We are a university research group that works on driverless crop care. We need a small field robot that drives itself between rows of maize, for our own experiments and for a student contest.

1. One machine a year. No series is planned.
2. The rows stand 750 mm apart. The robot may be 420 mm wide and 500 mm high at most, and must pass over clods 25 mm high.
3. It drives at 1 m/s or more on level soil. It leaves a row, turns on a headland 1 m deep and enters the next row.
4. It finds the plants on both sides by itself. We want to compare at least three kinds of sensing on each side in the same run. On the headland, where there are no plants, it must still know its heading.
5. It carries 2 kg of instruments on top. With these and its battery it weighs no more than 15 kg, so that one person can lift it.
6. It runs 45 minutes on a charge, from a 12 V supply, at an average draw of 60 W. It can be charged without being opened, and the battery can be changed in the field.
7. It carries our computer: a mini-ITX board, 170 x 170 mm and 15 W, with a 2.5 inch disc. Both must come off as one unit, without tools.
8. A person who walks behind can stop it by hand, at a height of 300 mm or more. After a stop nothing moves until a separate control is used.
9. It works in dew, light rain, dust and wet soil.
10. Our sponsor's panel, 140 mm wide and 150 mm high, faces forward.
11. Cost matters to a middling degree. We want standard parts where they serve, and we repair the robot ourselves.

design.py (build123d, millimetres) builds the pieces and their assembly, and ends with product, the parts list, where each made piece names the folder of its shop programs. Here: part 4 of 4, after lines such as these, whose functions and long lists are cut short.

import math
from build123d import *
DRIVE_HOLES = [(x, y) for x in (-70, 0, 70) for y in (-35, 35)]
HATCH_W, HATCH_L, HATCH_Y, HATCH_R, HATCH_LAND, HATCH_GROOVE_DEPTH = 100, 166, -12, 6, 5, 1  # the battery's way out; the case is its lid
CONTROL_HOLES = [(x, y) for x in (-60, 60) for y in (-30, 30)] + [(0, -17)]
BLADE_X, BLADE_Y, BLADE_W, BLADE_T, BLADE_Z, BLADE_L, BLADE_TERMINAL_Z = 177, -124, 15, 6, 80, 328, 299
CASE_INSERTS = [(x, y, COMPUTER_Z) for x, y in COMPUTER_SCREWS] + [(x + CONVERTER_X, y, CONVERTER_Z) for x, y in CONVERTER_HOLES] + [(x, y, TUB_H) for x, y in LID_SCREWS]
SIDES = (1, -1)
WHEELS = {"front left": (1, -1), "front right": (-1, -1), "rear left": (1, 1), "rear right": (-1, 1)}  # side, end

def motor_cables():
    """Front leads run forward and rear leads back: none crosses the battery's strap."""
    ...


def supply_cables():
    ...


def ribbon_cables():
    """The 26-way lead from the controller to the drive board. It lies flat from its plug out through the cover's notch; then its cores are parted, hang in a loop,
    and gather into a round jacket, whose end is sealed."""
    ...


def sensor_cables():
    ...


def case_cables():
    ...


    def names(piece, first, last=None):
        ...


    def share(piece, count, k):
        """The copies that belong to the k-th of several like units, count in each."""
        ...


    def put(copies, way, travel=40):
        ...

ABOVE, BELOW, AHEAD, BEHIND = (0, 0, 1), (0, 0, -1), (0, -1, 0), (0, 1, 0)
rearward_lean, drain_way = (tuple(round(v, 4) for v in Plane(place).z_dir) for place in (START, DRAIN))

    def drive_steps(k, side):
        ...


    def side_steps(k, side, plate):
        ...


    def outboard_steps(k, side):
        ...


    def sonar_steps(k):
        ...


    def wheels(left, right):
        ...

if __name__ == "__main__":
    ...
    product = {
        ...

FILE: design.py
        # Supply rails
        #   Battery, 12 V 7 Ah: 25 A fuse, main switch, 2.5 mm2 to the drive board's XT60 plug. The charge socket joins behind that fuse, through its own of 3 A.
        #   Motor rail, 12 V, 11 A rated and 26 A for seconds: through the drive board's 30 A relay, whose rest contact puts a braking resistor across the rail.
        #     The start button (green lead) pulls it in, with a second relay that holds both and wakes the bridges. The stop button (yellow lead), a halted
        #     controller or the main switch drops both: the motors brake, the logic stays on, and nothing moves until the start button is pressed again.
        #   Logic rail, 12 V, 3 A: resettable fuse on the drive board; to the computer's converter (black lead) and, behind one of 1.1 A, to both 5 V regulators, the controller's through the ribbon.
        #   5 V, 1 A: the controller's switching regulator; feeds the microcontroller, the sonars, rangers and oscillators, and the compass.
        #   5 V, 0.1 A: the drive board's linear regulator; feeds the encoders and the current amplifiers.
        # Consumers
        #   Motors: a MOSFET bridge each, whose DRV8701 driver gives dead time, short-circuit trip and a limit of 6.5 A; then a 3 A resettable fuse,
        #     and a red and a black AWG 16 lead on a keyed plug. An INA180 amplifier on each shunt reports the current to the controller.
        #   Encoders: a grey lead each to the drive board, and on through the ribbon to the controller.
        #   Sonars and compass: I2C; infrared rangers: analogue inputs; blade oscillators: interrupt inputs. Each has its lead to the controller.
        #   Computer: RS-232 to the controller, on a JST PH plug; the sensors' plugs are JST XH. It feeds the disc and the fan, and its power button (green pair) starts it and shuts it down.
        # A lead of several cores is drawn as one cable, and the plugs on the boards' headers are left out
        "cables": supply_cables() + motor_cables() + ribbon_cables() + sensor_cables() + case_cables(),
        # Each lead is laid when both its ends stand, before the deck, cover or lid closes over it; one that passes a grommet gets its plug's housing afterwards.
        # The ribbon comes finished, with both plugs and its gland plate. The drive board is screwed on while the box's left side is still open.
        "order": [
            {"put": ["Box hull-1"]}, put(names("Upright clinch nut", 1, 4), BEHIND, 10), put(names("Strap stud", 1, 2), BELOW, 15),
            put("Box drain-1", drain_way, 15), put("Panel nut-6", [-v for v in drain_way], 15), put("Box vent-1", BEHIND, 15), put("Panel nut-7", AHEAD, 15),
            *side_steps(1, -1, "Right box side-1"), put(names("Heat block", 1, 2), (1, 0, 0), 170), put(names("Thermal pad", 1, 2), (1, 0, 0), 170),
            put("Drive board-1", (1, 0, 0), 170), put(names("Drive board screw, thread lock", 1, len(DRIVE_HOLES)), (1, 0, 0), 170), *side_steps(0, 1, "Left box side-1"),
            *[step for k, (side, _) in enumerate(WHEELS.values()) for step in drive_steps(k, side)],
            put(names("Upright", 1, 2), AHEAD), put(names("Upright bolt, thread lock", 1, 4), AHEAD),
            {"put": ["Main switch-1"], "path": [[0, -32, 0], [0, 0, 40]]}, put("Panel nut-1", BEHIND), put(["Fuse holder-1", "Charge fuse holder-1", "Charge socket-1"], BEHIND, 55),
            {"put": names("Panel nut", 2, 3), "path": [[0, -50, 0], [0, 0, 40]]}, {"put": ["Charge socket nut-1"], "path": [[0, -58, 0], [-12, 0, 0], [0, 0, 40]]}, put("Charge socket cap-1", BEHIND, 15),
            put("Battery tray-1", ABOVE, 125), put("Battery pad-1", ABOVE, 125),
            {"group": "riser", "steps": [{"put": ["Riser rail-1"]}, put(["Riser front-1", "Riser back-1"], (-1, 0, 0)), put(share("Riser screw", 4, 0), (1, 0, 0), 50),
                                         put("Riser rail-2", (-1, 0, 0)), put(share("Riser screw", 4, 1), (-1, 0, 0), 50), put(names("Tee nut", 1, 2), BEHIND),
                                         *[put(share("Riser clip", 2, k), (side, 0, 0)) for k, side in enumerate(SIDES)], put(names("Button lead clip", 1, 4), (1, 0, 0))]},
            put("@riser", ABOVE), {"put": ["Riser sealant-1"], "in_place": "poured"},
            {"group": "deck", "steps": [{"put": ["Deck-1"]}, put("Deck gasket-1", BELOW), put(["Deck grommet-1", "Hatch gasket-1", "Gland gasket-1"], ABOVE), put(names("Deck clip", 1, 4), ABOVE),
                                        put(names("Cross dowel", 1, 4), BELOW), put(names("Cord post", 1, 4), ABOVE), put(names("Post screw", 1, 4), BELOW)]},
            put("@deck", ABOVE), put(names("Deck screw", 1, 6), ABOVE, 75),
            {"group": "ribbon", "steps": [{"put": ["Gland plate-1"]}, put("Ribbon gland-1", ABOVE)]}, put("@ribbon", ABOVE), put(names("Gland plate screw", 1, 4), ABOVE),
            {"put": ["Battery-1"], "path": [[0, 0, 20], [0, HATCH_Y, 0], [0, 0, 165]]}, put("Battery strap-1", ABOVE, 185), put(names("Strap washer", 1, 2), ABOVE, 185), put(names("Strap nut", 1, 2), ABOVE, 185),
            {"group": "stop", "steps": [
                {"put": ["Stop pillar-1"]}, put("Start button-1", rearward_lean, 25), {"put": ["Panel nut-4"], "path": [[-19 * v for v in rearward_lean], [0, 0, -50]]}, put("Pillar gasket-1", BELOW)]},
            put("@stop", ABOVE), put(names("Pillar screw", 1, 4), ABOVE),
            {"group": "stop lid", "steps": [{"put": ["Stop lid-1"]}, put("Emergency stop button-1", ABOVE, 45), put("Stop button nut-1", BELOW, 45), put("Stop lid gasket-1", BELOW, 45)]},
            put("@stop lid", ABOVE, 45), put(names("Stop lid screw", 1, 4), ABOVE, 45),
            *[step for k, (side, _) in enumerate(WHEELS.values()) for step in (
                put([f"Rim-{k + 1}", f"Tyre-{k + 1}"], (side, 0, 0), 80), put(share("Wheel washer", 4, k), (side, 0, 0)), put(share("Wheel bolt, thread lock", 4, k), (side, 0, 0)))],
            *[step for k, side in enumerate(SIDES) for step in outboard_steps(k, side)],
            {"group": "bar", "steps": [{"put": ["Cross bar-1"]}, put(names("Bar grommet", 1, 2), BEHIND), put(names("Sonar bracket", 1, 2), AHEAD), put(names("Bracket screw", 1, 4), AHEAD), put(names("Bracket nut", 1, 4), BEHIND),
                                       *[step for k in range(3) for step in sonar_steps(k)],
                                       put(names("Sonar roof", 1, 2), ABOVE), put(names("Roof screw", 1, 4), ABOVE), put(names("Roof nut", 1, 4), BELOW, 15)]},
            put(names("Bar spacer", 1, 2), AHEAD), put("@bar", AHEAD), put(names("Cross bar screw, thread lock", 1, 2), AHEAD, 70),
            put(["Slot nut-1", "Slot nut-3"], ABOVE, 150), put(["Slot nut-2", "Slot nut-4"], ABOVE),
            {"group": "back", "steps": [{"put": ["Controller back-1"]}, put(names("Cover standoff", 1, 4) + names("Controller standoff", 1, len(CONTROL_HOLES)), BEHIND), put(names("Grommet", 1, 2), AHEAD),
                                        put("Controller gasket-1", AHEAD)]},
            put("@back", AHEAD), put(names("Slot screw, thread lock", 1, 4), AHEAD), put("Controller board-1", AHEAD), put(names("Controller board screw, thread lock", 1, len(CONTROL_HOLES)), AHEAD),
            {"group": "cover", "steps": [{"put": ["Controller cover-1"]}, put("Compass grommet-1", ABOVE), put(names("Compass insert", 1, 2), ABOVE), put(names("Compass post", 1, 2), ABOVE),
                                         put("Compass-1", ABOVE), put("Compass cap-1", ABOVE), put(names("Compass washer", 1, 2), ABOVE), put(names("Compass screw", 1, 2), ABOVE)]},
            put("@cover", AHEAD), put(names("Cover screw, thread lock", 1, 2), AHEAD), put("Sign-1", AHEAD), put(names("Sign screw", 1, 2), AHEAD),
            {"group": "case", "steps": [
                {"put": ["Case-1"]}, put(names("Insert", 1, len(CASE_INSERTS)), ABOVE, 140), put(names("Port insert", 1, 4), BEHIND), put(names("Rubber foot", 1, 4), BELOW),
                put("Fan-1", ABOVE, 80), put(names("Fan screw", 1, 2), BEHIND, 210), put("Filter mat-1", BELOW, 75),
                put(["Disc drive-1", "Power converter-1"], ABOVE, 140), put(names("Disc screw", 1, 4), BELOW), put(names("Computer screw, thread lock", 5, 8), ABOVE, 140),
                put("Computer-1", ABOVE, 110), put(names("Computer screw, thread lock", 1, 4), ABOVE, 110),
                {"put": ["Serial socket-1", "Power socket-1"], "path": [[0, -20, 0], [0, 0, 50]]}, put(names("Socket nut", 1, 2), BEHIND),
                put("Power button-1", BEHIND, 25), {"put": ["Panel nut-5"], "path": [[0, -22, 0], [0, 0, 50]]},
                {"group": "port", "steps": [{"put": ["Port cover-1"]}, put("Port gasket-1", AHEAD)]}, put("@port", BEHIND), put(names("Port screw", 1, 4), BEHIND),
                put("Lid gasket-1", ABOVE), put("Case lid-1", ABOVE), put(names("Lid washer", 1, 4), ABOVE), put(names("Lid screw", 1, 4), ABOVE)]},
            put("@case", ABOVE, 230), put(["Serial plug-1", "Power plug-1"], BEHIND), {"put": names("Shock cord", 1, 2), "in_place": "threaded"}, put(names("Cord ferrule", 1, 4), AHEAD, 10),
        ],
        "show": [{"move": {"roll": 600}, "seconds": 2}, {"move": wheels(240, -240), "seconds": 1.2}, {"move": wheels(0, 0), "seconds": 1.2}, {"move": {"roll": 0}, "seconds": 2}],
        "spec": {"grams": 10000, "size": [2 * BLADE_X + BLADE_W, None, 445], "volts": 12, "watts": 60, "run_hours": 0.75, "use": "vehicle, outdoor"},
    }
